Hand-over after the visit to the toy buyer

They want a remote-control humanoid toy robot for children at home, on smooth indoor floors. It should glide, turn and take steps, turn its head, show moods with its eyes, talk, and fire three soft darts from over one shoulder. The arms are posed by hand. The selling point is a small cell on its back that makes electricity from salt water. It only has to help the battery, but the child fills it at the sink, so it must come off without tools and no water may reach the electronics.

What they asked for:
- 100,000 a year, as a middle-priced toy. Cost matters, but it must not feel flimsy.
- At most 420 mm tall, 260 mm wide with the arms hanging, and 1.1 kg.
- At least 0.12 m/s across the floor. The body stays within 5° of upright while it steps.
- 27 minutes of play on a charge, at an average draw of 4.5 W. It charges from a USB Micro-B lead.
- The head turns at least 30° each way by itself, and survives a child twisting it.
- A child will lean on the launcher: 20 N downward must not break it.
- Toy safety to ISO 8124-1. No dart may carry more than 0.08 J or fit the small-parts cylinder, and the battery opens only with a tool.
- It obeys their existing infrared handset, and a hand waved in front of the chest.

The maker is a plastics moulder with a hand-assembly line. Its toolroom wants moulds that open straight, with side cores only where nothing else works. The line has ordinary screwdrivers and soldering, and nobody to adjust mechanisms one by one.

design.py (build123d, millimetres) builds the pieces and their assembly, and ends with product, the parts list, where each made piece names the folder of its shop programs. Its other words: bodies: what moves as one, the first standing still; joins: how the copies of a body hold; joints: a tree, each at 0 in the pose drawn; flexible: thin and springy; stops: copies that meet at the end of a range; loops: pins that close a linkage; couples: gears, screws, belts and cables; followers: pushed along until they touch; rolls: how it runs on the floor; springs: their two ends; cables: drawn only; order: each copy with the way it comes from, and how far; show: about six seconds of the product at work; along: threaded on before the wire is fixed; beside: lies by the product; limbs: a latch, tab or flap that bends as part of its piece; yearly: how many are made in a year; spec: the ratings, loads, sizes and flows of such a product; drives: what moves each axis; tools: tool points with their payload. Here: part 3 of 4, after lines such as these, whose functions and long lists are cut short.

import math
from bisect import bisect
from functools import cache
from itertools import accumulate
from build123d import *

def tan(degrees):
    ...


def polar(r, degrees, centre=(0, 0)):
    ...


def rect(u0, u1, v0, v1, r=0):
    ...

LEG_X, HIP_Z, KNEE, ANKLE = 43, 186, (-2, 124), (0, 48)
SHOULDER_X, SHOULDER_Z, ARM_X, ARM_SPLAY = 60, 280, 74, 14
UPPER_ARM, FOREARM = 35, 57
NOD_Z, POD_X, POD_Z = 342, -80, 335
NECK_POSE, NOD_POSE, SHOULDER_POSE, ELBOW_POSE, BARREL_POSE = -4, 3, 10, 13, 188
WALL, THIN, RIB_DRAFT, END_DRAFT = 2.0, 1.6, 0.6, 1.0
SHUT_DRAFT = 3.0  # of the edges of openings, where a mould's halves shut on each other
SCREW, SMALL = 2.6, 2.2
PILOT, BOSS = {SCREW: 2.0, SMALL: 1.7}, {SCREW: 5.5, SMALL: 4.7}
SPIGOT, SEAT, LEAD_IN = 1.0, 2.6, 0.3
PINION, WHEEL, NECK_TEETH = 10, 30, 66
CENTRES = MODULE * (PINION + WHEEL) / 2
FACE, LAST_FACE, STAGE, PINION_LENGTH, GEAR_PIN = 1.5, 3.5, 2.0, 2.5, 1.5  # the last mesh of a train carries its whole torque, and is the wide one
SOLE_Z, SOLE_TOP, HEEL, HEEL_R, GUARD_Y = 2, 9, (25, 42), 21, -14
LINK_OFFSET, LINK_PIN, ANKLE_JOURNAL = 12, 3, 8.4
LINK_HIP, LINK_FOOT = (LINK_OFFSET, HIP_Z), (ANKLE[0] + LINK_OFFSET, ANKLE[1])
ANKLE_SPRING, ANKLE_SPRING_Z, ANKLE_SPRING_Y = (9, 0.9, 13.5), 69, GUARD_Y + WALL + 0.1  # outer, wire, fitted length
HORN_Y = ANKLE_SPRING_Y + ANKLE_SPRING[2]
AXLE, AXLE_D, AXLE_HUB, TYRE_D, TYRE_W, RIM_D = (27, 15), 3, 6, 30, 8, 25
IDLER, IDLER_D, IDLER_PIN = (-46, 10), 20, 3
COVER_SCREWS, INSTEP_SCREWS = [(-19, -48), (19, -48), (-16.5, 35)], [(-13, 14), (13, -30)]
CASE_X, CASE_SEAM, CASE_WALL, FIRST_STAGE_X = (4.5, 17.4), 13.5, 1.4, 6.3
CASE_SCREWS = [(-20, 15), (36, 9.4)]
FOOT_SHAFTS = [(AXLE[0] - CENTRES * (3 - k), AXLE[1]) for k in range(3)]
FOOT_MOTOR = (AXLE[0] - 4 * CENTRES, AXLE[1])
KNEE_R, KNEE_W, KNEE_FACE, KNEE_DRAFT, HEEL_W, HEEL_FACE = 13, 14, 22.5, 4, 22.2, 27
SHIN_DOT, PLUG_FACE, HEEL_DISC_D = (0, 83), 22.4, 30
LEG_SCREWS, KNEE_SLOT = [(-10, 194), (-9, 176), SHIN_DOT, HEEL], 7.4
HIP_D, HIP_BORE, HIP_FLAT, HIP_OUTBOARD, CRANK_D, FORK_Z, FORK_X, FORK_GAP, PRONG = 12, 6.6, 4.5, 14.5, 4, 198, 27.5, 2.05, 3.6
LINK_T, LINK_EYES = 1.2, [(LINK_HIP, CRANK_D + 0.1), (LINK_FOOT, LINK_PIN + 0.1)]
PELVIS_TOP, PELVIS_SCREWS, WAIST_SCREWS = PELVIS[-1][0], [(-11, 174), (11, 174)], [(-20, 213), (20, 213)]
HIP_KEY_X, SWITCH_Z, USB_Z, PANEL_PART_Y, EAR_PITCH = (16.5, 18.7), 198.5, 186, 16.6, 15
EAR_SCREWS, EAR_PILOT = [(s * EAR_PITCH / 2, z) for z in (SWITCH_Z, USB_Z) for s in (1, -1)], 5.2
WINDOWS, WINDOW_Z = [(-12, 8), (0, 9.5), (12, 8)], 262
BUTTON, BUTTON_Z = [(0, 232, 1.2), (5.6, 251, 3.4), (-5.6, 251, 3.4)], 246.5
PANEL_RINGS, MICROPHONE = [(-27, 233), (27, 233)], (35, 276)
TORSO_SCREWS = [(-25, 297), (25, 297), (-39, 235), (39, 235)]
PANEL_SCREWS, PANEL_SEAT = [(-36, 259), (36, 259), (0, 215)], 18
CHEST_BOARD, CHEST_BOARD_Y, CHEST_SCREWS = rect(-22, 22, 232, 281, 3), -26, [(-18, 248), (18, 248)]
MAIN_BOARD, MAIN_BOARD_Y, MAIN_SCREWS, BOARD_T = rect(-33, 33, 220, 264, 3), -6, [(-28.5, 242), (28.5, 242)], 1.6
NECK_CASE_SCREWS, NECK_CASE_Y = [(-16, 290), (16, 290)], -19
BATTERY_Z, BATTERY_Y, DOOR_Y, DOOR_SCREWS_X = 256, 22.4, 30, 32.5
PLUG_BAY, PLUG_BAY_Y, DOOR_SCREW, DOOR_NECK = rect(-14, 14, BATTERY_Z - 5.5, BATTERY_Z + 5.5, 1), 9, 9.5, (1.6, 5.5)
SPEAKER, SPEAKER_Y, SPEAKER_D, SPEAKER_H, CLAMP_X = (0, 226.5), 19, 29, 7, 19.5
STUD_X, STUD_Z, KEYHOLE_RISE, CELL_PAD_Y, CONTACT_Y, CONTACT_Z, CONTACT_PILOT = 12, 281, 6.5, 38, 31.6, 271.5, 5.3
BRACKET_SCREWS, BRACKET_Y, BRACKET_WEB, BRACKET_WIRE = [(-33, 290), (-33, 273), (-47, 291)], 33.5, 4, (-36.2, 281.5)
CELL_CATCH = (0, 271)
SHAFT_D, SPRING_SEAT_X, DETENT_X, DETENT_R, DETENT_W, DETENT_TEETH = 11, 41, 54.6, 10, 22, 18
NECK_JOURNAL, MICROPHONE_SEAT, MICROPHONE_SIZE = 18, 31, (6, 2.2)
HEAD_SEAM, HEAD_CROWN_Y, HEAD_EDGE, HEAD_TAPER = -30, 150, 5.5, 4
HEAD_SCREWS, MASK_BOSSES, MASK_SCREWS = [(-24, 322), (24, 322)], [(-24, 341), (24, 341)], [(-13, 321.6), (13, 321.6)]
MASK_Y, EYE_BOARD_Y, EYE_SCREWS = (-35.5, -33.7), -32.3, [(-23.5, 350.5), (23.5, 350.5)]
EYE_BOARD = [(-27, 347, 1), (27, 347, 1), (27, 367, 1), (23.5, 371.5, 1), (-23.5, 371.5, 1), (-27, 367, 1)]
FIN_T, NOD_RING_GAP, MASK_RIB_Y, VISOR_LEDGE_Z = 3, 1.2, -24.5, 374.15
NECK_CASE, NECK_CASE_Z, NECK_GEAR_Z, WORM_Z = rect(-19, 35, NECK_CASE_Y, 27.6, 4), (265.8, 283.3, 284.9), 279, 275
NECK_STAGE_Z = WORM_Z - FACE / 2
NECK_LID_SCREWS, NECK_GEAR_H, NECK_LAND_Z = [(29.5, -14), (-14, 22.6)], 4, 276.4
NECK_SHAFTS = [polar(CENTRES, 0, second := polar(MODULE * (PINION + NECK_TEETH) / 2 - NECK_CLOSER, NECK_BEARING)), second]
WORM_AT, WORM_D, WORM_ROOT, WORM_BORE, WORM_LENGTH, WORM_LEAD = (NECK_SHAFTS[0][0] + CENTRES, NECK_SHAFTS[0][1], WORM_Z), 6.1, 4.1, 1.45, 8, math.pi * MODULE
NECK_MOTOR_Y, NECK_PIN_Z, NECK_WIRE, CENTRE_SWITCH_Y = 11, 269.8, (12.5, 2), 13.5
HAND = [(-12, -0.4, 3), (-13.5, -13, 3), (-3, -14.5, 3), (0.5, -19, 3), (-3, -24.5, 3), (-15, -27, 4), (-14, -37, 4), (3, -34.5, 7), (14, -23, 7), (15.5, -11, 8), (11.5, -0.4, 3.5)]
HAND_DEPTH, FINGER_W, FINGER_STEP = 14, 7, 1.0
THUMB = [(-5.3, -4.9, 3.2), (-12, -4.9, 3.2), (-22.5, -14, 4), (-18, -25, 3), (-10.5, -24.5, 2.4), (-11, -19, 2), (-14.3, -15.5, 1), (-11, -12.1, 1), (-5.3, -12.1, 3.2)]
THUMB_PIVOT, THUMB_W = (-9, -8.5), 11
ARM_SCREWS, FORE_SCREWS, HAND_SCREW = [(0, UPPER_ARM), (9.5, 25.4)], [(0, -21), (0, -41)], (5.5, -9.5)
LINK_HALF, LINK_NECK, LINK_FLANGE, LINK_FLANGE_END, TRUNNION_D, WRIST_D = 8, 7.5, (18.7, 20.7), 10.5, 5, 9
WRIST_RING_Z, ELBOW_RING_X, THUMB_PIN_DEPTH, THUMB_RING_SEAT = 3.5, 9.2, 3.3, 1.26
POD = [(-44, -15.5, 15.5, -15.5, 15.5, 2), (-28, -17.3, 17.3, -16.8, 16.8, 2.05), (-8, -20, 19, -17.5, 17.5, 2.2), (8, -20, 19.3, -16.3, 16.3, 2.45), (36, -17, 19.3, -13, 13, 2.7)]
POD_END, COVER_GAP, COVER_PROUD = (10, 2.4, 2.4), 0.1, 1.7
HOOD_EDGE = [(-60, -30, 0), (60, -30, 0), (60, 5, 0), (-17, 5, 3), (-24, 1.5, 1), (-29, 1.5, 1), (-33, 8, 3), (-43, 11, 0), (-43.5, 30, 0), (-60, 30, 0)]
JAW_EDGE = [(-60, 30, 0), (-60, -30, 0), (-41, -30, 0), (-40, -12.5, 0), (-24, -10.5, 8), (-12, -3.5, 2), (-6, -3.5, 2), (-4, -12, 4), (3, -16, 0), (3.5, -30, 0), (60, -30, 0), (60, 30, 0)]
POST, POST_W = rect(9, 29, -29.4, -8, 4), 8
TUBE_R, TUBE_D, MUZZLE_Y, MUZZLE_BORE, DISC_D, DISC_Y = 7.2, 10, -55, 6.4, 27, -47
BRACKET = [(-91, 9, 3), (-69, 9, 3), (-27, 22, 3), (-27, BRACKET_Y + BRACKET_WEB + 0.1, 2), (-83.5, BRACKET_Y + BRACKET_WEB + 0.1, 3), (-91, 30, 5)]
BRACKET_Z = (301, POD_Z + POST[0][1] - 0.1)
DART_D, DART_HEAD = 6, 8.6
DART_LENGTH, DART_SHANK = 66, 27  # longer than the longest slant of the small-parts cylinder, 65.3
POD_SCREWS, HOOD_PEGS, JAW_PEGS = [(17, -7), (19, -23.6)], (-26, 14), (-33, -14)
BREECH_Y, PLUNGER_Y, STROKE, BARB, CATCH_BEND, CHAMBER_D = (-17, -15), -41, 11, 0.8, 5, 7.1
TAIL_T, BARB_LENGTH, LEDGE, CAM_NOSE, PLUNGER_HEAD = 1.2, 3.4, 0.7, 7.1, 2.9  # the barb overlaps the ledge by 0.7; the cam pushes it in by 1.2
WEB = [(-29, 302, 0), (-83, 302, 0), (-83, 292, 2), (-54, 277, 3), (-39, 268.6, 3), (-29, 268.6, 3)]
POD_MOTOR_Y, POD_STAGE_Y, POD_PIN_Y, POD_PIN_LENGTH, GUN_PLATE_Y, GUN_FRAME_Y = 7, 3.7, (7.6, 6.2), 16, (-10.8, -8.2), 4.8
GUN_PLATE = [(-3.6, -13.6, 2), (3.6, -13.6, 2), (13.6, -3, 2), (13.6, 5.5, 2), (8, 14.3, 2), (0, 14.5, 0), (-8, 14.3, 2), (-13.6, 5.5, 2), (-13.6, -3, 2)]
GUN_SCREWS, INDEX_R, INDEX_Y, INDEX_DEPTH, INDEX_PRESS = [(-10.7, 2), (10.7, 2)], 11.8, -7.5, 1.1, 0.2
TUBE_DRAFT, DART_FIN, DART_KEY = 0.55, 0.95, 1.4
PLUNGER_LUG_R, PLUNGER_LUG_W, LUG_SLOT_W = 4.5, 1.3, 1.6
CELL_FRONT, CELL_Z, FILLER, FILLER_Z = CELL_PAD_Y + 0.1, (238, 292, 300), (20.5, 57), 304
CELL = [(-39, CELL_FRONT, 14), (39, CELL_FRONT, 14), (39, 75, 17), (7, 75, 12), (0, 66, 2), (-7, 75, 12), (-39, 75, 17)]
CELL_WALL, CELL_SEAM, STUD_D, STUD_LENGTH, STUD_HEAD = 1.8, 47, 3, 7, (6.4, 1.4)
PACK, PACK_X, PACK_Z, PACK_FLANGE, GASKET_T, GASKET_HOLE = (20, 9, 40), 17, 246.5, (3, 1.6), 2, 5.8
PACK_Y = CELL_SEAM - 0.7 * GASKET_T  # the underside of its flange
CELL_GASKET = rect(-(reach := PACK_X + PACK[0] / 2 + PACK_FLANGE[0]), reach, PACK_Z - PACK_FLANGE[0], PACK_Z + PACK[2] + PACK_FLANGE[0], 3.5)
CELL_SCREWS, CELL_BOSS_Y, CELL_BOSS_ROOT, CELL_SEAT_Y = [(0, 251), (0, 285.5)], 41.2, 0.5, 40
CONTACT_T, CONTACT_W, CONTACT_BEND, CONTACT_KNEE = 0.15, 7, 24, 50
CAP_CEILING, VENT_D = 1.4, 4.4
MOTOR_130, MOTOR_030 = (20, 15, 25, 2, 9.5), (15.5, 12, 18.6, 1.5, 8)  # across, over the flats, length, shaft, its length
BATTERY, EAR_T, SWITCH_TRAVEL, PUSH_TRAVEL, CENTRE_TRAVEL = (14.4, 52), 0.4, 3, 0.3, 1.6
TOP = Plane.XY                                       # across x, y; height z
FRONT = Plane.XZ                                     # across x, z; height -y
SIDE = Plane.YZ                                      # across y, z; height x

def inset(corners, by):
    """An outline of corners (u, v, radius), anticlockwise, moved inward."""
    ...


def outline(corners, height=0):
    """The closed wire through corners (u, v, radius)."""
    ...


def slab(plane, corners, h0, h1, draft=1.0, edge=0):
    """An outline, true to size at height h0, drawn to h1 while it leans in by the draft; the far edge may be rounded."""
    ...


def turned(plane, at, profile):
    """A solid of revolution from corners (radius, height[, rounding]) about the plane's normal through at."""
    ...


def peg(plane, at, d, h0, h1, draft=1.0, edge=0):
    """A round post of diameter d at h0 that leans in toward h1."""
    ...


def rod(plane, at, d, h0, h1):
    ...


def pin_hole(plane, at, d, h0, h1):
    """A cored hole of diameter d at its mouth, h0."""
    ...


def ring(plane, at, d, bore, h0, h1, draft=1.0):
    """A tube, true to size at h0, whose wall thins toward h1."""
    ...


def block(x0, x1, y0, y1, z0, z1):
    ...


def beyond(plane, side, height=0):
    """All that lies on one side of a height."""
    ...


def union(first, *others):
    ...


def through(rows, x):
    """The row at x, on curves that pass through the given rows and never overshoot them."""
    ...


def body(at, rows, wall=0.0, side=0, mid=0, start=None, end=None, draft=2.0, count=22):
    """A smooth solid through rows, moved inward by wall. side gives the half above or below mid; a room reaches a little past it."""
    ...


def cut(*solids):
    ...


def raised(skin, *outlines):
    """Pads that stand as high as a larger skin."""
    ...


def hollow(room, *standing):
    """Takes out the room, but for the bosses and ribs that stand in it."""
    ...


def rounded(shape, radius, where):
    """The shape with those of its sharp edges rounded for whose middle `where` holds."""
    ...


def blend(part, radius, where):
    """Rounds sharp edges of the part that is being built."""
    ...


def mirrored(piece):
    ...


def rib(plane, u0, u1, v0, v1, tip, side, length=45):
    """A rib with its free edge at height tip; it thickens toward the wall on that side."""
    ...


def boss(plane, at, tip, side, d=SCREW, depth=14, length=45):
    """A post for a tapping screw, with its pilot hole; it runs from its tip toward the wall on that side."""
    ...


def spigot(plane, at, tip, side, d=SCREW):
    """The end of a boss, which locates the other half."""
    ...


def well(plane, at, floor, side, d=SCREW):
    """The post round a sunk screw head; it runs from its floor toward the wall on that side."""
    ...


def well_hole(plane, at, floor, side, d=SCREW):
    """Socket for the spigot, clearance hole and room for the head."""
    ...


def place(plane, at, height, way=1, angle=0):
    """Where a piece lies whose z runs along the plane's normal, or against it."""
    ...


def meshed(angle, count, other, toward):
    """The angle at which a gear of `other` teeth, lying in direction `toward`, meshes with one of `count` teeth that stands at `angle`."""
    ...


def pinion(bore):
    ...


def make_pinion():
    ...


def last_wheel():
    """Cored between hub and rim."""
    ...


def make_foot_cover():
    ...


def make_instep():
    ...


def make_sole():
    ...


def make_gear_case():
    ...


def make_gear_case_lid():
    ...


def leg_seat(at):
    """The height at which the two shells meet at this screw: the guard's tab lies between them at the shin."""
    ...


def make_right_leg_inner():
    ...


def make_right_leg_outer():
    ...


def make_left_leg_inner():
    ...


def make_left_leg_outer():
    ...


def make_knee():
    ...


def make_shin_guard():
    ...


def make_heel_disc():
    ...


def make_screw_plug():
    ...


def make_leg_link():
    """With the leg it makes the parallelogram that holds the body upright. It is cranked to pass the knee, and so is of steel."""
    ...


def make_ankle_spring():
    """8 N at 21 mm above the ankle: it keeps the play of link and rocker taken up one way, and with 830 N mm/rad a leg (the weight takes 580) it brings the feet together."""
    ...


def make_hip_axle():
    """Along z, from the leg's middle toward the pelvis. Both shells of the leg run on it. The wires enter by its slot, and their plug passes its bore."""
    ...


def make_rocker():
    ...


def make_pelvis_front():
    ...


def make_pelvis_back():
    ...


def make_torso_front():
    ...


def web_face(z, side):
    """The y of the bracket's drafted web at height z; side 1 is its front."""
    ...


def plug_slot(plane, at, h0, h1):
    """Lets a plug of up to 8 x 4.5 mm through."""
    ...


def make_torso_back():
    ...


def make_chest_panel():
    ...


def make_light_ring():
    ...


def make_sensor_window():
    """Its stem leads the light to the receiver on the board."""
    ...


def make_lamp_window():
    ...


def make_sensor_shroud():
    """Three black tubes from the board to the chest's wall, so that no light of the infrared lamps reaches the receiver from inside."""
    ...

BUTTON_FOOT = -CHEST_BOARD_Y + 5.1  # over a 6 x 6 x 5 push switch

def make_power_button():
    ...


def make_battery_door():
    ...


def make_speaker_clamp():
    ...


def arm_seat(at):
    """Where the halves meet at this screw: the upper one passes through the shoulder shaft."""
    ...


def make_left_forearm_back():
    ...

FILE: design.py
def make_right_forearm_back():
    return mirrored(make_left_forearm_back())


def outer_finger():
    """The outline of the first and the little finger, a step inside that of the middle ones."""
    return [inner if 3 <= k <= 8 else corner for k, (corner, inner) in enumerate(zip(HAND, inset(HAND, FINGER_STEP)))]


def hand_room(wall, side):
    return union(slab(FRONT, inset(outer_finger(), wall), -side, side * (HAND_DEPTH - wall), 1, THIN / 2), rod(TOP, (0, 0), WRIST_D - 2 * wall, -4, 9))


def thumb_notch():
    return slab(FRONT, rect(-18, -4.1, -18, -2.9), -1, THUMB_W, SHUT_DRAFT)


def hand_half(side):
    z = WRIST_RING_Z
    with BuildPart() as half:
        add([slab(FRONT, HAND, 0, side * FINGER_W, 1, 0.9), slab(FRONT, outer_finger(), 0, side * HAND_DEPTH, 1, 1.6)])
        add(turned(TOP, (0, 0), [(0, -1.5), (WRIST_D / 2, -1.5), (WRIST_D / 2, z + 1.15), (6.5, z + 1.25), (6.5, z + 2.8), (0, z + 3)]) & beyond(FRONT, side))
        posts = [boss(FRONT, HAND_SCREW, 0, 1, SMALL, 9), peg(FRONT, THUMB_PIVOT, 5, THUMB_W, 15, -1)] if side > 0 else \
                [well(FRONT, HAND_SCREW, 0, -1, SMALL), peg(FRONT, THUMB_PIVOT, 5, 0, -15, -RIB_DRAFT)]
        hollow(hand_room(THIN, side), *posts)
        if side > 0:
            cut(thumb_notch(), rod(FRONT, THUMB_PIVOT, 2.15, 10, 12.8))
            add(spigot(FRONT, HAND_SCREW, 0, 1, SMALL))
        else:
            cut(well_hole(FRONT, HAND_SCREW, 0, -1, SMALL), rod(FRONT, THUMB_PIVOT, 1.985, 1, -THUMB_PIN_DEPTH))
    return half.part


@cache
def make_left_hand_front():
    return hand_half(1)


@cache
def make_left_hand_back():
    return hand_half(-1)


def make_right_hand_front():
    return mirrored(make_left_hand_front())


def make_right_hand_back():
    return mirrored(make_left_hand_back())


def make_left_thumb():
    with BuildPart() as thumb:
        add(slab(FRONT, THUMB, 0.2, THUMB_W - 0.05, 1, 1.6))
        hollow(slab(FRONT, inset(THUMB, 1.5), 0, THUMB_W - 2, 1), slab(FRONT, rect(-12.5, 0, -13, 0), 0.2, 12, -1))
        cut(pin_hole(FRONT, THUMB_PIVOT, 2.4, 0, THUMB_W), pin_hole(FRONT, THUMB_PIVOT, 5.35, 0, THUMB_RING_SEAT))  # pivot, and seat of its friction ring
    return thumb.part


def make_right_thumb():
    return mirrored(make_left_thumb())


# ================================================================ launcher; side 1 is the inboard half
TUBES, POD_CENTRES = [polar(TUBE_R, 120 * k) for k in range(3)], [(0, CENTRES), *[(0, 0), (0, -CENTRES)] * 2, (0, 0)]


@cache
def pod_body(wall, side):
    return body(SIDE, POD, wall, side, end=POD_END, count=20)


def pod_skin(wall, side):
    return union(pod_body(wall, side), slab(SIDE, inset(POST, wall), -side * wall / 5, side * (POST_W - wall), 1, 3 - wall))


def pod_notches(side):
    return [rod(TOP, (0, y), 3.1, 14, 24) for y in HOOD_PEGS] + [rod(TOP, (0, y), 3.1, -14, -24) for y in JAW_PEGS] + \
           [rod(FRONT, (0, 0), DISC_D + 0.4, 41.9, 46), slab(SIDE, rect(22.1, 25.8, -31, -26.9) if side > 0 else rect(13.7, 24.3, -31, -26.2), -side, side * 4.2, SHUT_DRAFT)]


def pod_half(side):
    (front, rear), top = GUN_PLATE_Y, CENTRES + 6.05
    with BuildPart() as half:
        add(pod_skin(0, side))
        ribs = [rib(SIDE, y0, y1, -21, 21, 0, side) for y0, y1 in ((-46, -42.3), (-18.8, -17.3), (front + 0.2, front + 1.6), (GUN_FRAME_Y + 0.3, POD_MOTOR_Y - 0.5))]
        ribs += [rib(SIDE, 15, 16.5, CENTRES - 7.6, 21, 0, side), rib(SIDE, POD_MOTOR_Y + 18.7, POD_MOTOR_Y + 20.1, CENTRES + 3, 21, 0, side)]  # seat of the 030 motor
        ribs.append(rib(SIDE, rear + 0.1, GUN_FRAME_Y - 0.1, -3, -1.6, side * 9.5, side, 12))  # between the gear frame's plates, it takes the thrust of loading
        if side > 0:  # a web under the post's screw, and the cam that pushes each barb off the breech
            ribs.append(rib(SIDE, POD_SCREWS[1][0] - 2.6, POD_SCREWS[1][0] + 2.6, POST[0][1], POD_SCREWS[1][1], 0, 1))
            ribs.append(slab(FRONT, [(CAM_NOSE, 0, 2), (12.3, -9, 0), (20, -9, 0), (20, 9, 0), (12.3, 9, 0)], -front - 1, -BREECH_Y[1], 0)
                        & rib(SIDE, BREECH_Y[1] + 0.65, front + 0.3, -10, 10, CAM_NOSE, 1))
        hollow(pod_skin(THIN, side), *ribs, *[well(SIDE, at, 0, 1, SMALL) if side > 0 else boss(SIDE, at, 0, -1, SMALL, 6.2) for at in POD_SCREWS])
        cut(*pod_notches(side), rod(FRONT, (0, 0), 2 * TUBE_R + TUBE_D + 0.2, 16, 20), slab(SIDE, rect(14, 17.5, CENTRES - 6.05, top), -side, side * 7.85, RIB_DRAFT),
            *[slab(FRONT, inset(GUN_PLATE, -0.08), 1 - y0, -y1, 0) & slab(SIDE, rect(y0 - 0.25, y1, -20, 20), -side, side * 15, RIB_DRAFT) for y0, y1 in (GUN_PLATE_Y, (GUN_FRAME_Y, POD_MOTOR_Y))],
            slab(SIDE, rect(4, POD_MOTOR_Y + 20.5, 14, 17.3), -side, side * 1.4))  # for the index switch's wires
        if side > 0:
            cut(*[well_hole(SIDE, at, 0, 1, SMALL) for at in POD_SCREWS])
        else:
            add([spigot(SIDE, at, 0, -1, SMALL) for at in POD_SCREWS])
    return half.part


def make_pod_inner():
    return pod_half(1)


def make_pod_outer():
    return pod_half(-1)


def cover_edge(edge):
    return slab(SIDE, edge, -60, 60, 0)


def pod_cover(edge, pegs, way):
    with BuildPart() as cover:
        add(pod_body(-COVER_PROUD, 0))
        cut(cover_edge(edge))
        hollow(pod_body(-COVER_GAP, 0), *[rod(TOP, (0, y), 3, way * (abs(through([r[:3] for r in POD], y)[1 + (way > 0)]) - 1.5), way * 25) for y in pegs])
    return cover.part


def make_pod_hood():
    return pod_cover(HOOD_EDGE, HOOD_PEGS, 1)


def make_pod_jaw():
    return pod_cover(JAW_EDGE, JAW_PEGS, -1)


def bracket_holes():
    """For the screws into the torso, and for the boss of the pod."""
    y, z = POD_SCREWS[1]
    return [rod(FRONT, at, SCREW + 0.3, 1 - BRACKET_Y, -80) for at in BRACKET_SCREWS], rod(SIDE, (y, POD_Z + z), BOSS[SMALL] + 0.2, POD_X + 1, -140)


def make_pod_bracket():
    """Under its tray the arm is a ribbed box"""
    (z0, z1), (y, z), back = BRACKET_Z, POD_SCREWS[1], BRACKET_Y + BRACKET_WEB
    walls = [(-82.5, -53, 26, 28.2), *[(x - 1.3, x + 1.3, front, back - 1) for x, front in ((-81.2, 10), (-72.5, 10), (-63, 27), (-54.2, 27))]]
    over_arm = slab(SIDE, [(11, z0 + 0.5, 0), (25.9, 292, 0), (25.9, 260, 0), (50, 260, 0), (50, z0 + 0.5, 0)], -90, -20, 0)
    spine = slab(SIDE, [(back - 1, 268, 0), (back + 2, 268, 0), (back + 7, 288, 4), (back + 7, z0, 0), (back - 1, z1 - 1, 0)], -60, -30, 0)
    with BuildPart() as bracket:
        add(slab(TOP, BRACKET, z0, z1, 2, 1))
        hollow(slab(TOP, inset(BRACKET, 1.8), z0, z1 - 3.4, 2), *[rib(TOP, *wall, z0, 1) for wall in [(-82.5, -26, BRACKET_Y, 40), *walls]])
        raised(slab(FRONT, WEB, 0, -50, 0) & over_arm, union(*[slab(TOP, rect(*wall), z0, 265, RIB_DRAFT) for wall in [(-82.5, WEB[0][0] - 0.05, BRACKET_Y, back), *walls]]))
        raised(spine, *[slab(TOP, rect(-42.3, -39.7, back - 1, back + 8), z0, h, RIB_DRAFT) for h in (271, z1)])  # between the screws
        add(slab(TOP, rect(POD_X - 3.6, POD_X - 0.05, y - 4.8, y + 4.8), z1 - 0.5, POD_Z + z + 4.2, RIB_DRAFT))
        cut(*bracket_holes()[0], bracket_holes()[1], plug_slot(TOP, (POD_X + 3, y + 1), z0 - 0.5, z1 + 1))
    return bracket.part


def make_gun_frame():
    """Rear plate of the launcher's gears: it holds the motor by its nose and its can, and both pins."""
    across, flats = MOTOR_030[:2]
    motor = pin_hole(FRONT, (0, CENTRES), across + 0.16, -POD_MOTOR_Y - 7, -POD_MOTOR_Y) & slab(FRONT, rect(-9, 9, CENTRES - flats / 2, 20), -POD_MOTOR_Y, -POD_MOTOR_Y - 7, -RIB_DRAFT)
    with BuildPart() as frame:
        add(slab(FRONT, GUN_PLATE, -GUN_FRAME_Y, -POD_MOTOR_Y, 0))
        raised(slab(FRONT, inset(GUN_PLATE, 0.1), -POD_MOTOR_Y + 0.5, -POD_MOTOR_Y - 6.5, RIB_DRAFT) & slab(FRONT, rect(-12, 12, CENTRES - flats / 2 - 1.5, 13), -POD_MOTOR_Y + 1, -20, RIB_DRAFT),
               peg(FRONT, (0, CENTRES), across + 3, -POD_MOTOR_Y + 0.5, -20, RIB_DRAFT))
        add([peg(FRONT, (0, 0), 5.4, -POD_MOTOR_Y + 0.5, -POD_PIN_Y[0] - 1.3), peg(FRONT, (0, -CENTRES), 4, -POD_MOTOR_Y + 0.5, -POD_MOTOR_Y - 0.5)])
        add([peg(FRONT, at, 3.8, -GUN_FRAME_Y - 0.5, k * STAGE - POD_STAGE_Y - 0.15, RIB_DRAFT) for k, at in enumerate(POD_CENTRES[1:3])])
        cut(motor, rod(FRONT, (0, CENTRES), 4.06, -POD_MOTOR_Y - 1, 0), *[rod(FRONT, at, GEAR_PIN - 0.018, 0, -y) for at, y in zip(POD_CENTRES[1:3], POD_PIN_Y)],
            *[rod(FRONT, at, SMALL + 0.3, -POD_MOTOR_Y - 1, 0) for at in GUN_SCREWS], *[rod(FRONT, at, BOSS[SMALL] - 0.8, -GUN_FRAME_Y - SPIGOT - 0.05, 0) for at in GUN_SCREWS])
    return frame.part


def make_gun_plate():
    """Front plate of the launcher's gears: the barrels' bearing, two pillars, and the seat of the index switch."""
    front, rear = (-y for y in GUN_PLATE_Y)
    with BuildPart() as plate:
        add(slab(FRONT, GUN_PLATE, front, rear, 0))
        add([boss(FRONT, at, -GUN_FRAME_Y, 1, SMALL, 6, GUN_FRAME_Y + rear + 0.5) for at in GUN_SCREWS] + [spigot(FRONT, at, -GUN_FRAME_Y, 1, SMALL) for at in GUN_SCREWS])
        add([slab(FRONT, rect(-5.4, 5.4, INDEX_R - 2.5, INDEX_R - 0.3), rear + 0.5, -INDEX_Y - 1.3, 0), peg(FRONT, (0, -CENTRES), 3.8, rear + 0.5, rear - 0.15)])
        cut(rod(FRONT, (0, 0), 6.2, rear - 1, front + 1), rod(FRONT, (0, -CENTRES), GEAR_PIN + 0.06, rear - 1, front - 0.85),
            slab(FRONT, rect(-4, 4, INDEX_R - 2.5, 16), -INDEX_Y, front + 1, 0))
    return plate.part

def chamber(k, grow=0):
    """The bore behind a muzzle; the plunger's lug runs in its slot, which keeps the barb turned outward."""
    bore = peg(TOP, (TUBE_R, 0), CHAMBER_D + 2 * grow, -PLUNGER_Y, -BREECH_Y[0] - 1, -0.5) & slab(TOP, rect(TUBE_R - 3.1 - grow, 20, -9, 9), -PLUNGER_Y + 1, 10, -0.5)
    slot = slab(TOP, rect(TUBE_R - TUBE_D / 2 - 0.5, TUBE_R, -LUG_SLOT_W / 2, LUG_SLOT_W / 2), -PLUNGER_Y, -BREECH_Y[0] - 1, -0.5)
    return Rot(0, 0, 120 * k) * union(bore, slot)


def three_fins(t, r, h0, h1, draft):
    return union(*[Rot(0, 0, 120 * k) * slab(TOP, rect(-t / 4, r, -t / 2, t / 2), h0, h1, draft) for k in range(3)])


def make_barrel_block():
    """z points the way it shoots."""
    face, back = -DISC_Y, -DISC_Y - 2
    with BuildPart() as barrels:
        add(turned(TOP, (0, 0), [(0, back), (DISC_D / 2 - 2, back), (DISC_D / 2 - 1.9, back - 3.5), (DISC_D / 2 - 0.05, back - 3.5), (DISC_D / 2, back), (DISC_D / 2 - 0.1, face, 1), (0, face)]))
        add([peg(TOP, at, TUBE_D, back + 1, h, TUBE_DRAFT) for at in TUBES for h in (-MUZZLE_Y, -BREECH_Y[0])])
        cut(*[pin_hole(TOP, at, MUZZLE_BORE + 0.2, -MUZZLE_Y + 0.1, -PLUNGER_Y + 2) for at in TUBES])
        cut(*[Pos(*at) * three_fins(DART_KEY, MUZZLE_BORE / 2 - 0.1, -PLUNGER_Y - 1, -PLUNGER_Y + 3, 0) for at in TUBES])  # passes a dart's fins, and no rod over 1.6 mm
        cut(*[chamber(k) for k in range(3)])
        blend(barrels, 0.5, lambda p: abs(p.Z - back) < 0.01 and math.hypot(p.X, p.Y) < DISC_D / 2 - 1)
    return barrels.part


def index_recesses():
    """In the breech's back: the index switch drops into one when no barb is near the cam."""
    back = -BREECH_Y[1]
    return [turned(TOP, polar(INDEX_R, 90 - BARREL_POSE + 120 * k), [(0, back - 0.2), (3.9, back - 0.2), (1, back + INDEX_DEPTH), (0, back + INDEX_DEPTH)]) for k in range(3)]


def make_breech():
    front, back = (-y for y in BREECH_Y)
    with BuildPart() as breech:
        with BuildSketch(Plane.XY.offset(back)):
            Circle(DISC_D / 2)
            Rectangle(4.1, 4.1, mode=Mode.SUBTRACT)
        extrude(amount=front - back)
        slot = Solid.make_loft([outline(rect(TUBE_R - 2, TUBE_R + LEDGE + flare, -1.5 - flare / 2, 1.5 + flare / 2), h) for flare, h in ((0, back), (0, back + 1), (0.9, front))], ruled=True)
        cut(*[Rot(0, 0, 120 * k) * slot for k in range(3)])  # each leads a plunger's tail in
        add(ring(TOP, (0, 0), 8.8, 6.3, back + 0.5, 0.2 - GUN_PLATE_Y[0]))  # takes the thrust of loading
        tube = TUBE_D / 2 - (-DISC_Y - 1 - front) * tan(TUBE_DRAFT)
        add([peg(TOP, polar(6.2, 60 + 120 * k), 2 * (math.dist(polar(6.2, 60), TUBES[0]) - tube), front - 0.5, front + 3, 1, 0.6) for k in range(3)])  # pegs that fit between the tubes
        cut(*index_recesses())
    return breech.part


BARREL_BORE = POD_STAGE_Y - 4 * STAGE - POD_PIN_Y[0] + POD_PIN_LENGTH + 0.3


def make_barrel_gear():
    """z points forward from its rear face."""
    rear = POD_STAGE_Y - 4 * STAGE
    with BuildPart() as gear:
        add([last_wheel(), peg(TOP, (0, 0), 6.1, 1, rear - BREECH_Y[1], RIB_DRAFT), slab(TOP, rect(-2.02, 2.02, -2.02, 2.02), rear - BREECH_Y[1] - 0.5, rear - BREECH_Y[0], RIB_DRAFT)])
        cut(rod(TOP, (0, 0), GEAR_PIN + 0.1, -0.1, BARREL_BORE))  # its floor shuts in the pin
        cut(pin_hole(TOP, (0, 0), 2, rear - BREECH_Y[0] + 0.1, BARREL_BORE + 1.2))  # cored from the front
    return gear.part


def make_small_pinion():
    return pinion(1.47)  # pressed on the 1.5 mm shaft of a 030 motor


BARB_AT = BREECH_Y[1] - STROKE - PLUNGER_Y + 0.1  # from the plunger's face
PLUNGER_DISC, GATE_FLAT = 2.5, 2.8  # the flat keeps the gate's vestige off the chamber's wall


def make_plunger():
    """z points forward from its face; the barb on its tail points to +x."""
    with BuildPart() as plunger:
        add(rod(TOP, (0, 0), CHAMBER_D - 0.25, -PLUNGER_DISC, 0) & block(-2.95, 9, -9, GATE_FLAT, -9, 9))
        add(block(-PLUNGER_LUG_R, 0, -PLUNGER_LUG_W / 2, PLUNGER_LUG_W / 2, -PLUNGER_DISC, 0))  # its lug lets it into the chamber one way only
        add(block(1.6, 3.1, -0.8, 0.8, -PLUNGER_HEAD, -2))  # the spring bears here, and so tips the barb into its hold
        t, end = TAIL_T / 2, -BARB_AT - BARB_LENGTH
        with BuildSketch(Plane.XZ):
            Polygon((-t, -2), (-t, end), (0.2, end), (t + BARB, -BARB_AT - BARB_LENGTH / 2), (t + BARB, -BARB_AT), (t, -BARB_AT), (t, -2), align=None)
        extrude(amount=1.25, both=True)
    return plunger.part


def make_dart():
    """Its shank is three fins, which alone pass the key in the barrel."""
    r, tip = DART_D / 2, DART_LENGTH
    with BuildPart() as dart:
        add(turned(TOP, (0, 0), [(r - 0.3, tip - 15), (r + 0.7, tip - 15), (DART_HEAD / 2, tip - 13), (DART_HEAD / 2, tip - 12), (3.6, tip - 2, 3), (0, tip), (0, tip - 3), (r - 0.7, tip - 4)]))
        raised(turned(TOP, (0, 0), [(0, 0), (r - 0.8, 0), (r - 0.25, 1.5), (r, DART_SHANK), (r + 0.5, tip - 14), (r, tip - 2.5), (0, tip - 2.5)]),
               three_fins(DART_FIN, r + 1, -1, tip - 2, -0.25))
    return dart.part


def coil(outer, wire, length):
    with BuildPart() as spring:
        add(ring(TOP, (0, 0), outer, outer - 2 * wire, 0, length, 0))
    return spring.part


DART_SPRING, DETENT_SPRING = (5.6, 0.45, BREECH_Y[0] - PLUNGER_Y - PLUNGER_HEAD), (8.8, 0.8, DETENT_X - WALL - SPRING_SEAT_X)


def make_dart_spring():
    return coil(*DART_SPRING)


def make_detent_spring():
    return coil(*DETENT_SPRING)


# ================================================================ water cell
def tank_skin(wall):
    return slab(TOP, inset(CELL, wall), CELL_Z[1], CELL_Z[0] + wall, 1, 7 - wall)


def pack_outline(x, by):
    return inset(rect(x - PACK[0] / 2, x + PACK[0] / 2, PACK_Z, PACK_Z + PACK[2], 1.5), -by)


def tank_holes():
    """A window for each electrode pack, and the pilots of the cover's screws."""
    return [slab(FRONT, pack_outline(s * PACK_X, 0.2), -CELL_SEAM - 2.6, -CELL_SEAM + 1, -1) for s in (-1, 1)] + \
           [pin_hole(FRONT, at, PILOT[SMALL], -CELL_BOSS_Y + 0.1, -CELL_SEAM - 0.4) for at in CELL_SCREWS]


def tank_room(wall):
    return (tank_skin(wall) & slab(TOP, rect(-45, 45, CELL_SEAM + wall - 0.2, 80), CELL_Z[1], CELL_Z[0], RIB_DRAFT)).solid()


def make_water_tank():
    """Two chambers. The packs close the windows in its front wall, so that only their inner sides are wet."""
    with BuildPart() as tank:
        add(tank_skin(0))
        cut(beyond(FRONT, 1, -CELL_SEAM))
        hollow(rounded(tank_room(CELL_WALL) - rib(TOP, -0.7, 0.7, 30, 80, CELL_Z[1], -1, 60), CELL_WALL / 2, lambda p: p.Z < CELL_Z[1] - 1))
        add([peg(FRONT, at, BOSS[SMALL], -CELL_BOSS_Y, -CELL_SEAM - 0.5, -RIB_DRAFT) for at in CELL_SCREWS])
        blend(tank, CELL_BOSS_ROOT, lambda p: abs(p.Y - CELL_SEAM) < 0.01 and min(math.dist((p.X, p.Z), at) for at in CELL_SCREWS) < BOSS[SMALL])
        cut(*tank_holes())
    return tank.part


def make_cell_gasket():
    """Closed-cell EPDM foam, squeezed by 30 %."""
    with BuildPart() as gasket:
        with BuildSketch():
            add(Face(outline(CELL_GASKET)))
            add([Face(outline(pack_outline(s * PACK_X, 0))) for s in (-1, 1)], mode=Mode.SUBTRACT)
            with Locations(*CELL_SCREWS):
                Circle(GASKET_HOLE / 2, mode=Mode.SUBTRACT)
        extrude(amount=GASKET_T, dir=(0, 0, 1))
    return gasket.part


def cover_room(wall):
    return (tank_skin(wall) & slab(FRONT, rect(-45, 45, 230, CELL_Z[1] - 0.1 - wall), 0.1 - CELL_SEAM - wall, -30, 1)).solid()


def make_cell_cover():
    """The dry side of the cell: it presses the packs on their gasket, lets air to them and carries the poles. Two screws free the packs for renewal."""
    flange, (x, z) = PACK[0] / 2 + PACK_FLANGE[0] / 2, CELL_CATCH
    face, top = PACK_FLANGE[1] - PACK_Y, PACK_Z + PACK[2] + PACK_FLANGE[0] / 2
    with BuildPart() as cover:
        add(cover_room(0))
        hollow(cover_room(CELL_WALL), *[peg(FRONT, at, 7, -CELL_BOSS_Y, -35, -1) for at in CELL_SCREWS], *[peg(FRONT, (s * STUD_X, STUD_Z), 6.4, -42.4, -35, -1) for s in (-1, 1)],
               *[rib(FRONT, s * PACK_X + u * flange - 0.6, s * PACK_X + u * flange + 0.6, PACK_Z, 274, face, 1, 9) for s in (-1, 1) for u in (-1, 1)],
               *[rib(FRONT, s * PACK_X + u - 0.6, s * PACK_X + u + 0.6, top - 1, CELL_Z[1], face, 1, 9) for s in (-1, 1) for u in (-7, 7)])
        add([peg(FRONT, (s * STUD_X, z), 4, -CELL_FRONT - 1, -CELL_FRONT) for s in (-1, 1)])  # feet on the robot's back
        add(peg(FRONT, CELL_CATCH, 3.8, -CELL_FRONT - 0.5, 0.8 - CELL_PAD_Y, 45))  # the catch, on a tongue
        cut(slab(FRONT, [(x - 3.4, z - 13, 0), (x - 2.2, z - 13, 0), (x - 2.2, z + 2.3, 0.8), (x + 2.2, z + 2.3, 0.8), (x + 2.2, z - 13, 0), (x + 3.4, z - 13, 0), (x + 3.4, z + 3.5, 2), (x - 3.4, z + 3.5, 2)],
                 -41.5, -36, 0),
            *[slab(FRONT, rect(s * PACK_X + u - 1.2, s * PACK_X + u + 1.2, 249, 265, 1.1), -41.5, -36, 0) for s in (-1, 1) for u in (-5.5, 0, 5.5)],  # air slots
            *[rod(FRONT, (s * STUD_X, STUD_Z), STUD_D - 0.04, -43, -36) for s in (-1, 1)],
            *[rod(FRONT, at, d, -y, -36) for at in CELL_SCREWS for d, y in ((SMALL + 0.3, CELL_BOSS_Y + 1), (BOSS[SMALL], CELL_SEAT_Y))])
    return cover.part


def make_tank_lid():
    _, z1, z2 = CELL_Z
    fillers = [(s * FILLER[0], FILLER[1]) for s in (-1, 1)]
    with BuildPart() as lid:
        add(slab(TOP, CELL, z1, z2, 2, 6))
        raised(beyond(FRONT, -1, -CELL_FRONT - 5), slab(TOP, inset(CELL, -1.2), z1, z1 + 2.4, 2, 0.6))  # stepped rim
        add([peg(TOP, at, 16.4, z2 - 1, FILLER_Z) for at in fillers] + [slab(TOP, rect(s * 5, s * 6.4, 45, 61, 0.6), z2 - 0.5, z2 + 1, 2) for s in (-1, 1)])
        room = slab(TOP, inset(CELL, CELL_WALL), z1, z2 - CELL_WALL, 2, 6 - CELL_WALL).cut(rib(TOP, -0.7, 0.7, 30, 80, z1, 1), rib(TOP, -45, 45, CELL_SEAM + 0.1, CELL_SEAM + 1.5, z1, 1))
        hollow(rounded(room, CELL_WALL / 2, lambda p: p.Z > z1 + 0.1), *[rib(TOP, s * 35.3, s * 39, 54.4, 57.1, z1, 1) for s in (-1, 1)])
        add([slab(TOP, rect(s * 35.4, s * 37.1, 54.5, 57), z1 + 0.5, z1 - 1.5, 2) for s in (-1, 1)])  # tongues that locate it
        cut(*[pin_hole(TOP, at, 10.05, FILLER_Z, z1 + 2) for at in fillers], *[peg(TOP, at, 12.5, FILLER_Z + 0.1, FILLER_Z - 2.2) for at in fillers])
    return lid.part


def make_filler_cap():
    """Hydrogen leaves through the patch under its vent."""
    with BuildPart() as plug:
        add(turned(TOP, (0, 0), [(VENT_D / 2, CAP_CEILING), (3.3, CAP_CEILING), (3.45, -5.5), (4.7, -5.5), (5, -5), (5.06, 0), (10.5, 0), (10.3, 3.2, 1), (VENT_D / 2, 3.2)]))
        add([Rot(0, 0, 30 * k) * peg(TOP, (10.3, 0), 1.8, 0, 2.4, 2) for k in range(12)])
    return plug.part


def make_cell_stud():
    """Hangs the cell on the back, and is one of its poles."""
    with BuildPart() as stud:
        Cylinder(STUD_D / 2, STUD_LENGTH, align=(Align.CENTER, Align.CENTER, Align.MAX))
        chamfer(stud.edges().sort_by(Axis.Z)[0], 0.3)
        add(turned(TOP, (0, 0), [(0, 0), (STUD_HEAD[0] / 2, 0, 0.3), (STUD_HEAD[0] / 2, STUD_HEAD[1], 0.9), (0, STUD_HEAD[1])]))
    return stud.part


CONTACT_FLAT, CONTACT_RADIUS, CONTACT_ARM, CONTACT_TAIL = (-3, 2.6), 1.0, 6.9, 3


def make_cell_contact():
    """A leaf with its screw hole at the origin; its arm rises along +y toward -z, to a knee whose tail leads the stud on."""
    t, r = CONTACT_T, CONTACT_RADIUS
    with BuildPart() as leaf:
        with BuildSketch(Plane.YZ):
            with BuildLine():
                tips = []
                for h in (0, t):
                    foot = Line((CONTACT_FLAT[0], h), (CONTACT_FLAT[1], h))
                    bend = JernArc(foot @ 1, foot % 1, r + h, -CONTACT_BEND)
                    arm = PolarLine(bend @ 1, CONTACT_ARM, -CONTACT_BEND)
                    knee = JernArc(arm @ 1, arm % 1, r + t - h, CONTACT_KNEE)
                    tips.append(PolarLine(knee @ 1, CONTACT_TAIL, CONTACT_KNEE - CONTACT_BEND) @ 1)
                Line(*tips)
                Line((CONTACT_FLAT[0], 0), (CONTACT_FLAT[0], t))
            make_face()
        extrude(amount=CONTACT_W / 2, both=True)
        cut(rod(TOP, (0, 0), SMALL + 0.2, -1, 1))
    return leaf.part


# ================================================================ circuit boards
def bare_board(corners, holes):
    with BuildPart() as board:
        extrude(Face(outline(corners)), BOARD_T, dir=(0, 0, 1))
        with Locations(*holes):
            Hole((SMALL + 0.2) / 2)
    return board.part


def make_main_board():
    return bare_board(MAIN_BOARD, MAIN_SCREWS)


def make_chest_board():
    return bare_board(CHEST_BOARD, CHEST_SCREWS)


def make_eye_board():
    return bare_board(EYE_BOARD, EYE_SCREWS)


# ================================================================ bought parts
def tapping_screw(d, length):
    head, high = (4.9, 2.16) if d == SCREW else (4.2, 1.83)
    with BuildPart() as screw:
        add(turned(TOP, (0, 0), [(0, -length), (d / 10, -length), (d / 2, 0.8 * d - length), (d / 2, 0), (head / 2, 0), (head / 2, 0.58 * high), (head / 3, high), (0, high)]))
        cut(block(-d / 2, d / 2, -0.3, 0.3, high - 1, high), block(-0.3, 0.3, -d / 2, d / 2, high - 1, high))
    return screw.part


def captive_screw():
    """A tapping screw whose shank is necked under the head."""
    with BuildPart() as screw:
        add(tapping_screw(SMALL, DOOR_SCREW))
        cut(ring(TOP, (0, 0), SMALL + 1, DOOR_NECK[0], -DOOR_NECK[1], 0, 0))
    return screw.part


def dowel(d, length):
    with BuildPart() as pin:
        Cylinder(d / 2, length, align=(Align.CENTER, Align.CENTER, Align.MIN))
        chamfer(pin.edges().filter_by(GeomType.CIRCLE), d / 10)
    return pin.part


def o_ring(bore, cord=1.5):
    with BuildPart() as seal:
        Torus((bore + cord) / 2, cord / 2)
    return seal.part


def motor_can(size):
    """The shaft leaves along +z from the face at z = 0."""
    across, flats, length, shaft, _ = size
    with BuildPart() as can:
        with BuildSketch():
            Circle(across / 2)
            Rectangle(across + 1, flats, mode=Mode.INTERSECT)
        extrude(amount=-length)
        if size == MOTOR_130:
            add([rod(TOP, (0, 0), 6, 0, 1.6), rod(TOP, (0, 0), 10, -length, -length - 2)])
            add([block(s * 3, s * 5, flats / 2 - 1, flats / 2 + 1.2, 1.5 - length, 1.8 - length) for s in (-1, 1)])  # solder tags
        else:
            add([rod(TOP, (0, 0), 4, 0, 1), *[block(s * 1.8, s * 2.1, -0.7, 0.7, -length - 1.5, 1 - length) for s in (-1, 1)]])
        cut(rod(TOP, (0, 0), shaft + 0.06, 2 - length, 2))
    return can.part


def motor_shaft(size):
    with BuildPart() as shaft:
        add(rod(TOP, (0, 0), size[3], 2.1 - size[2], size[4]))
        chamfer(shaft.edges().sort_by(Axis.Z)[-1], 0.2)
    return shaft.part


def battery():
    with BuildPart() as cell:
        Cylinder(BATTERY[0] / 2, BATTERY[1])
        fillet(cell.edges().filter_by(GeomType.CIRCLE), 0.8)
    return cell.part


def speaker():
    r = SPEAKER_D / 2
    with BuildPart() as unit:
        add(turned(TOP, (0, 0), [(0, 0.8), (r - 2, 0.5), (r - 2, 0), (r, 0), (r, 2.5), (r - 3, 2.5), (7, 4), (7, SPEAKER_H), (0, SPEAKER_H)]))
    return unit.part


def microphone():
    """Its face lies at z = 0."""
    with BuildPart() as capsule:
        add(peg(TOP, (0, 0), MICROPHONE_SIZE[0], 0, MICROPHONE_SIZE[1], 0, 0.3))
    return capsule.part


def vent_patch():
    with BuildPart() as patch:
        Cylinder(3.2, 0.25, align=(Align.CENTER, Align.CENTER, Align.MAX))
    return patch.part


def eared(*solids):
    """A panel part with two screw ears; z points out of the robot."""
    with BuildPart() as part:
        add([slab(TOP, rect(-EAR_PITCH / 2 - 2.3, EAR_PITCH / 2 + 2.3, -2.9, 2.9, 1), -EAR_T, 0, 0), *solids])
        with Locations((-EAR_PITCH / 2, 0), (EAR_PITCH / 2, 0)):
            Hole((SMALL + 0.2) / 2)
    return part.part


def slide_switch():
    with BuildPart() as switch:
        add(eared(block(-5.2, 5.2, -2.9, 2.9, -5, -0.1), *[block(x - 0.5, x + 0.5, -0.2, 0.2, -7.5, -4) for x in (-3, 0, 3)]))
        cut(block(-1.5 - SWITCH_TRAVEL / 2, 1.5 + SWITCH_TRAVEL / 2, -1.55, 1.55, -2.05, 1))
    return switch.part


def slide_switch_knob():
    with BuildPart() as knob:
        add(block(SWITCH_TRAVEL / 2 - 1.5, SWITCH_TRAVEL / 2 + 1.5, -1.5, 1.5, -2, 7.5))
    return knob.part


def usb_socket():
    with BuildPart() as socket:
        add(eared(slab(TOP, rect(-3.75, 3.75, -1.25, 1.25, 0.7), -3, 5.5, 0)))
        cut(slab(TOP, rect(-3.45, 3.45, -0.93, 0.93, 0.5), 1, 6, 0))  # takes a USB Micro-B plug, 6.85 x 1.8
    return socket.part


def plunger_switch(width, height, stem, travel):
    """The case of a small push switch, standing on z = 0."""
    with BuildPart() as case:
        add(block(-width[0] / 2, width[0] / 2, -width[1] / 2, width[1] / 2, 0, height))
        cut(rod(TOP, (0, 0), stem + 0.1, height - 1.5 - travel, height + 1))
    return case.part


def switch_stem(d, low, high, nose):
    with BuildPart() as stem:
        add(peg(TOP, (0, 0), d, low, high, 0, nose))
    return stem.part


def electrode_pack():
    """A flanged frame: the carbon air electrode closes its dry face, the magnesium plate stands behind it in the water, and two sprung tabs on the dry face are its poles."""
    (w, t, h), (lip, flange) = PACK, PACK_FLANGE
    tab_tips = CELL_PAD_Y - WALL + STUD_LENGTH
    with BuildPart() as pack:
        add([slab(FRONT, pack_outline(0, 0), -PACK_Y, -PACK_Y - t, 0), slab(FRONT, pack_outline(0, lip), -PACK_Y, flange - PACK_Y, 0)])
        add([block(s * (PACK_X - STUD_X) - 1.4, s * (PACK_X - STUD_X) + 1.4, tab_tips, PACK_Y - 1, STUD_Z - 2, STUD_Z + 3) for s in (-1, 1)])
        cut(block(2 - w / 2, w / 2 - 2, tab_tips, PACK_Y + 2, PACK_Z + 2, STUD_Z - 3), block(1.5 - w / 2, w / 2 - 1.5, PACK_Y + t - 4.5, PACK_Y + t - 2, PACK_Z - 1, PACK_Z + h + 1))
    return pack.part


# ================================================================ where things lie; of each pair the left one comes first
SIDES, HANDS = (1, -1), ("left", "right")
LEGS = [Pos(s * LEG_X, 0, 0) for s in SIDES]
NECK = Rot(0, 0, NECK_POSE)
HEAD_AT = NECK * Pos(0, 0, NOD_Z) * Rot(NOD_POSE, 0, 0) * Pos(0, 0, -NOD_Z)
SHOULDERS = [Pos(s * ARM_X, 0, SHOULDER_Z) * Rot(-SHOULDER_POSE, 0, 0) for s in SIDES]
UPPER_ARMS = [at * Rot(0, -s * ARM_SPLAY, 0) * Pos(0, 0, -UPPER_ARM) for s, at in zip(SIDES, SHOULDERS)]
FOREARMS = [at * Rot(-ELBOW_POSE, 0, 0) for at in UPPER_ARMS]
WRISTS = [at * Pos(0, 0, -FOREARM) for at in FOREARMS]
POD_AT = Pos(POD_X, 0, POD_Z)
BARRELS = POD_AT * place(FRONT, (0, 0), 0, 1, BARREL_POSE)
CHAMBERS = [BARRELS * Rot(0, 0, 120 * k) * Pos(TUBE_R, 0, 0) for k in range(3)]
NOD_RING_X = 1.92


def train(angle, count, centres):
    """The angles of a train of gears, from the motor on, whose last one has `count` teeth and stands at `angle`."""
    angles = [angle]
    for driven, driver in zip(centres[::-1], centres[-2::-1]):
        angles.insert(0, meshed(angles[0], count, PINION, math.degrees(math.atan2(driver[1] - driven[1], driver[0] - driven[0]))))
        count = WHEEL
    return angles


FOOT_CENTRES = [FOOT_MOTOR, *FOOT_SHAFTS, AXLE]
FOOT_TRAINS = [[leg * place(SIDE, at, FIRST_STAGE_X + max(k - 1, 0) * STAGE, 1, angle) for k, (at, angle) in enumerate(zip(FOOT_CENTRES, train(0, WHEEL, FOOT_CENTRES)))] for leg in LEGS]
POD_TRAIN = [POD_AT * place(FRONT, at, max(k - 1, 0) * STAGE - POD_STAGE_Y, 1, angle) for k, (at, angle) in enumerate(zip(POD_CENTRES, train(BARREL_POSE, WHEEL, POD_CENTRES)))]
NECK_ANGLES = train(NECK_POSE, NECK_TEETH, [*NECK_SHAFTS, (0, 0)])
NECK_TRAIN = [place(TOP, at, z, 1, angle) for at, z, angle in zip([*NECK_SHAFTS, (0, 0)], (NECK_STAGE_Z, NECK_STAGE_Z + STAGE, NECK_GEAR_Z), NECK_ANGLES)]
WORM_PLACE = place(FRONT, WORM_AT[::2], -WORM_AT[1], -1) * Rot(0, 0, 180 - WHEEL * NECK_ANGLES[0])
FOOT_MOTORS = [leg * place(SIDE, FOOT_MOTOR, CASE_X[0]) for leg in LEGS]
SMALL_MOTORS = [place(FRONT, WORM_AT[::2], -NECK_MOTOR_Y, -1, 90), POD_AT * place(FRONT, POD_CENTRES[0], -POD_MOTOR_Y)]
WHEELS, IDLERS = ([leg * place(SIDE, at, 0) for leg in LEGS] for at in (AXLE, IDLER))
DETENTS = [place(SIDE, (0, SHOULDER_Z), s * DETENT_X, s, 90) for s in SIDES]
THUMB_PINS = [at * place(FRONT, (s * THUMB_PIVOT[0], THUMB_PIVOT[1]), -THUMB_PIN_DEPTH) for s, at in zip(SIDES, WRISTS)]
FILLERS = [Pos(s * FILLER[0], FILLER[1], FILLER_Z) for s in SIDES]
SWITCH_AT, PUSH_AT = place(FRONT, (0, SWITCH_Z), -PANEL_PART_Y, -1), place(FRONT, (0, BUTTON_Z), -CHEST_BOARD_Y)
CENTRE_SWITCH_AT = place(FRONT, (0, NECK_CASE_Z[2] + 2.5), -CENTRE_SWITCH_Y - 6)
INDEX_SWITCH_AT = POD_AT * place(FRONT, (0, INDEX_R), -INDEX_Y)

# every screw, by its size and by what it closes
SCREWS = {(SCREW, 8): {"chest panel": [place(FRONT, at, PANEL_SEAT - 2, -1) for at in PANEL_SCREWS],
                       "torso": [place(FRONT, at, -SEAT, -1) for at in TORSO_SCREWS + WAIST_SCREWS],
                       "pelvis": [place(FRONT, at, -SEAT, -1) for at in PELVIS_SCREWS],
                       "neck": [NECK * place(SIDE, (0, NOD_Z), 0.2 - FIN_T / 2 - NOD_RING_GAP - SEAT, -1)],
                       "head": [HEAD_AT * place(FRONT, at, -HEAD_SEAM - SEAT, -1) for at in HEAD_SCREWS + MASK_BOSSES]},
          (SCREW, 10): {"bracket": [place(FRONT, at, -web_face(at[1], -1) - 0.02, -1) for at in BRACKET_SCREWS]},
          (SMALL, 6.5): {"main board": [place(FRONT, at, -MAIN_BOARD_Y - BOARD_T, -1) for at in MAIN_SCREWS],
                         "chest board": [place(FRONT, at, -CHEST_BOARD_Y - BOARD_T, -1) for at in CHEST_SCREWS],
                         "eye board": [HEAD_AT * place(FRONT, at, -EYE_BOARD_Y - BOARD_T, -1) for at in EYE_SCREWS],
                         "mask": [HEAD_AT * place(FRONT, at, -MASK_Y[1], -1) for at in MASK_SCREWS],
                         "neck case": [place(FRONT, at, -NECK_CASE_Y - 2, -1) for at in NECK_CASE_SCREWS],
                         "neck lid": [place(TOP, at, NECK_CASE_Z[2]) for at in NECK_LID_SCREWS],
                         "speaker": [place(FRONT, (s * CLAMP_X, SPEAKER[1]), SPEAKER_H + THIN - SPEAKER_Y) for s in SIDES],
                         "water cell": [place(FRONT, at, -CELL_SEAT_Y) for at in CELL_SCREWS],
                         "gun frame": [POD_AT * place(FRONT, at, -POD_MOTOR_Y, -1) for at in GUN_SCREWS],
                         "pod": [POD_AT * place(SIDE, at, SEAT) for at in POD_SCREWS]},
          (SMALL, 5): {"panel parts": [place(FRONT, at, EAR_T - PANEL_PART_Y) for at in EAR_SCREWS],
                         "contacts": [place(FRONT, (s * STUD_X, CONTACT_Z), CONTACT_T - CONTACT_Y) for s in SIDES]},
          (SMALL, 9.5): {f"{hand} gear case": [leg * place(SIDE, at, CASE_X[1]) for at in CASE_SCREWS] for hand, leg in zip(HANDS, LEGS)}}
for s, hand, leg, upper, fore, wrist in zip(SIDES, HANDS, LEGS, UPPER_ARMS, FOREARMS, WRISTS):
    SCREWS[SCREW, 8] |= {f"{hand} foot": [leg * place(TOP, at, SOLE_TOP - SEAT, -1) for at in COVER_SCREWS + INSTEP_SCREWS],
                         f"{hand} leg": [leg * place(SIDE, at, -s * (leg_seat(at) + SEAT), -s) for at in LEG_SCREWS],
                         f"{hand} upper arm": [upper * place(FRONT, (s * at[0], at[1]), arm_seat(at) - SEAT, -1) for at in ARM_SCREWS],
                         f"{hand} forearm": [fore * place(FRONT, at, -SEAT, -1) for at in FORE_SCREWS]}
    SCREWS[SMALL, 6.5][f"{hand} hand"] = [wrist * place(FRONT, (s * HAND_SCREW[0], HAND_SCREW[1]), -SEAT, -1)]


def placed(piece, places):
    return [at * piece for at in places]


def screws_of(d, length):
    return placed(tapping_screw(d, length), [at for places in SCREWS[d, length].values() for at in places])


if __name__ == "__main__":
    assembly = Compound(children=[
        make_torso_front(),  # Torso front-1
        make_torso_back(),  # Torso back-1
        make_chest_panel(),  # Chest panel-1
        make_light_ring(),  # Light ring-1
        place(FRONT, (WINDOWS[1][0], WINDOW_Z), 0) * make_sensor_window(),  # Sensor window-1
        *placed(make_lamp_window(), [place(FRONT, (x, WINDOW_Z), 0) for x, _ in WINDOWS[::2]]),  # Lamp window
        make_sensor_shroud(),  # Sensor shroud-1
        make_power_button(),  # Power button-1
        place(FRONT, MICROPHONE, MICROPHONE_SEAT, -1) * microphone(),  # Microphone-1
        PUSH_AT * plunger_switch((6, 6), 3.5, 3.5, PUSH_TRAVEL),  # Push switch-1
        PUSH_AT * switch_stem(3.5, 2, BUTTON_FOOT + CHEST_BOARD_Y, 0.2),  # Push switch stem-1
        place(FRONT, (0, 0), -CHEST_BOARD_Y - BOARD_T) * make_chest_board(),  # Chest board-1
        place(FRONT, (0, 0), -MAIN_BOARD_Y, -1, 180) * make_main_board(),  # Main board-1
        place(SIDE, (BATTERY_Y, BATTERY_Z), 0) * battery(),  # Battery-1
        place(FRONT, (0, BATTERY_Z), -DOOR_Y, -1) * make_battery_door(),  # Battery door-1
        *placed(captive_screw(), [place(FRONT, (s * DOOR_SCREWS_X, BATTERY_Z), -DOOR_Y - WALL, -1) for s in SIDES]),  # Door screw
        place(FRONT, SPEAKER, -SPEAKER_Y) * speaker(),  # Speaker-1
        place(FRONT, SPEAKER, SPEAKER_H - SPEAKER_Y) * make_speaker_clamp(),  # Speaker clamp-1
        *placed(make_cell_contact(), [place(FRONT, (s * STUD_X, CONTACT_Z), -CONTACT_Y) for s in SIDES]),  # Cell contact
        make_water_tank(),  # Water tank-1
        make_tank_lid(),  # Tank lid-1
        *placed(make_filler_cap(), FILLERS),  # Filler cap
        *placed(o_ring(10), [at * Pos(0, 0, -1.4) for at in FILLERS]),  # Cap seal
        *placed(vent_patch(), [at * Pos(0, 0, CAP_CEILING) for at in FILLERS]),  # Vent patch
        place(FRONT, (0, 0), -CELL_SEAM) * make_cell_gasket(),  # Cell gasket-1
        make_cell_cover(),  # Cell cover-1
        *placed(electrode_pack(), [Pos(s * PACK_X, 0, 0) for s in SIDES]),  # Electrode pack
        *placed(make_cell_stud(), [place(FRONT, (s * STUD_X, STUD_Z), WALL - CELL_PAD_Y) for s in SIDES]),  # Cell stud
        make_pelvis_front(),  # Pelvis front-1
        make_pelvis_back(),  # Pelvis back-1
        SWITCH_AT * slide_switch(),  # Slide switch-1
        SWITCH_AT * slide_switch_knob(),  # Slide switch knob-1
        place(FRONT, (0, USB_Z), -PANEL_PART_Y, -1) * usb_socket(),  # Charge socket-1
        Pos(0, 0, FORK_Z) * make_rocker(),  # Rocker-1
        *placed(make_hip_axle(), [leg * place(SIDE, (0, HIP_Z), 0, -s) for s, leg in zip(SIDES, LEGS)]),  # Hip axle
        LEGS[0] * make_left_leg_inner(),  # Left leg inner-1
        LEGS[0] * make_left_leg_outer(),  # Left leg outer-1
        LEGS[1] * make_right_leg_inner(),  # Right leg inner-1
        LEGS[1] * make_right_leg_outer(),  # Right leg outer-1
        *placed(make_knee(), [leg * place(SIDE, KNEE, 0, s) for s, leg in zip(SIDES, LEGS)]),  # Knee
        *placed(make_shin_guard(), LEGS),  # Shin guard
        *placed(make_heel_disc(), [leg * place(SIDE, HEEL, u * (HEEL_FACE - 1), u) for s, leg in zip(SIDES, LEGS) for u in (s, -s)]),  # Heel disc
        *placed(make_screw_plug(), [leg * place(SIDE, SHIN_DOT, -s * PLUG_FACE, -s) for s, leg in zip(SIDES, LEGS)]),  # Screw plug
        *placed(make_leg_link(), [leg * place(SIDE, (0, 0), -LINK_T / 2) for leg in LEGS]),  # Leg link
        *placed(make_ankle_spring(), [leg * place(FRONT, (0, ANKLE_SPRING_Z), -HORN_Y) for leg in LEGS]),  # Ankle spring
        *placed(dowel(LINK_PIN, 20), [leg * place(SIDE, at, -10) for at in (LINK_FOOT, IDLER) for leg in LEGS]),  # Pin 3x20
        *placed(make_foot_cover(), LEGS),  # Foot cover
        *placed(make_instep(), LEGS),  # Instep
        *placed(make_sole(), LEGS),  # Sole
        *placed(make_gear_case(), LEGS),  # Gear case

        *placed(make_gear_case_lid(), LEGS),  # Gear case lid
        *placed(motor_can(MOTOR_130), FOOT_MOTORS),  # Foot motor
        *placed(motor_shaft(MOTOR_130), FOOT_MOTORS),  # Foot motor shaft
        *placed(make_pinion(), [gears[0] for gears in FOOT_TRAINS]),  # Pinion
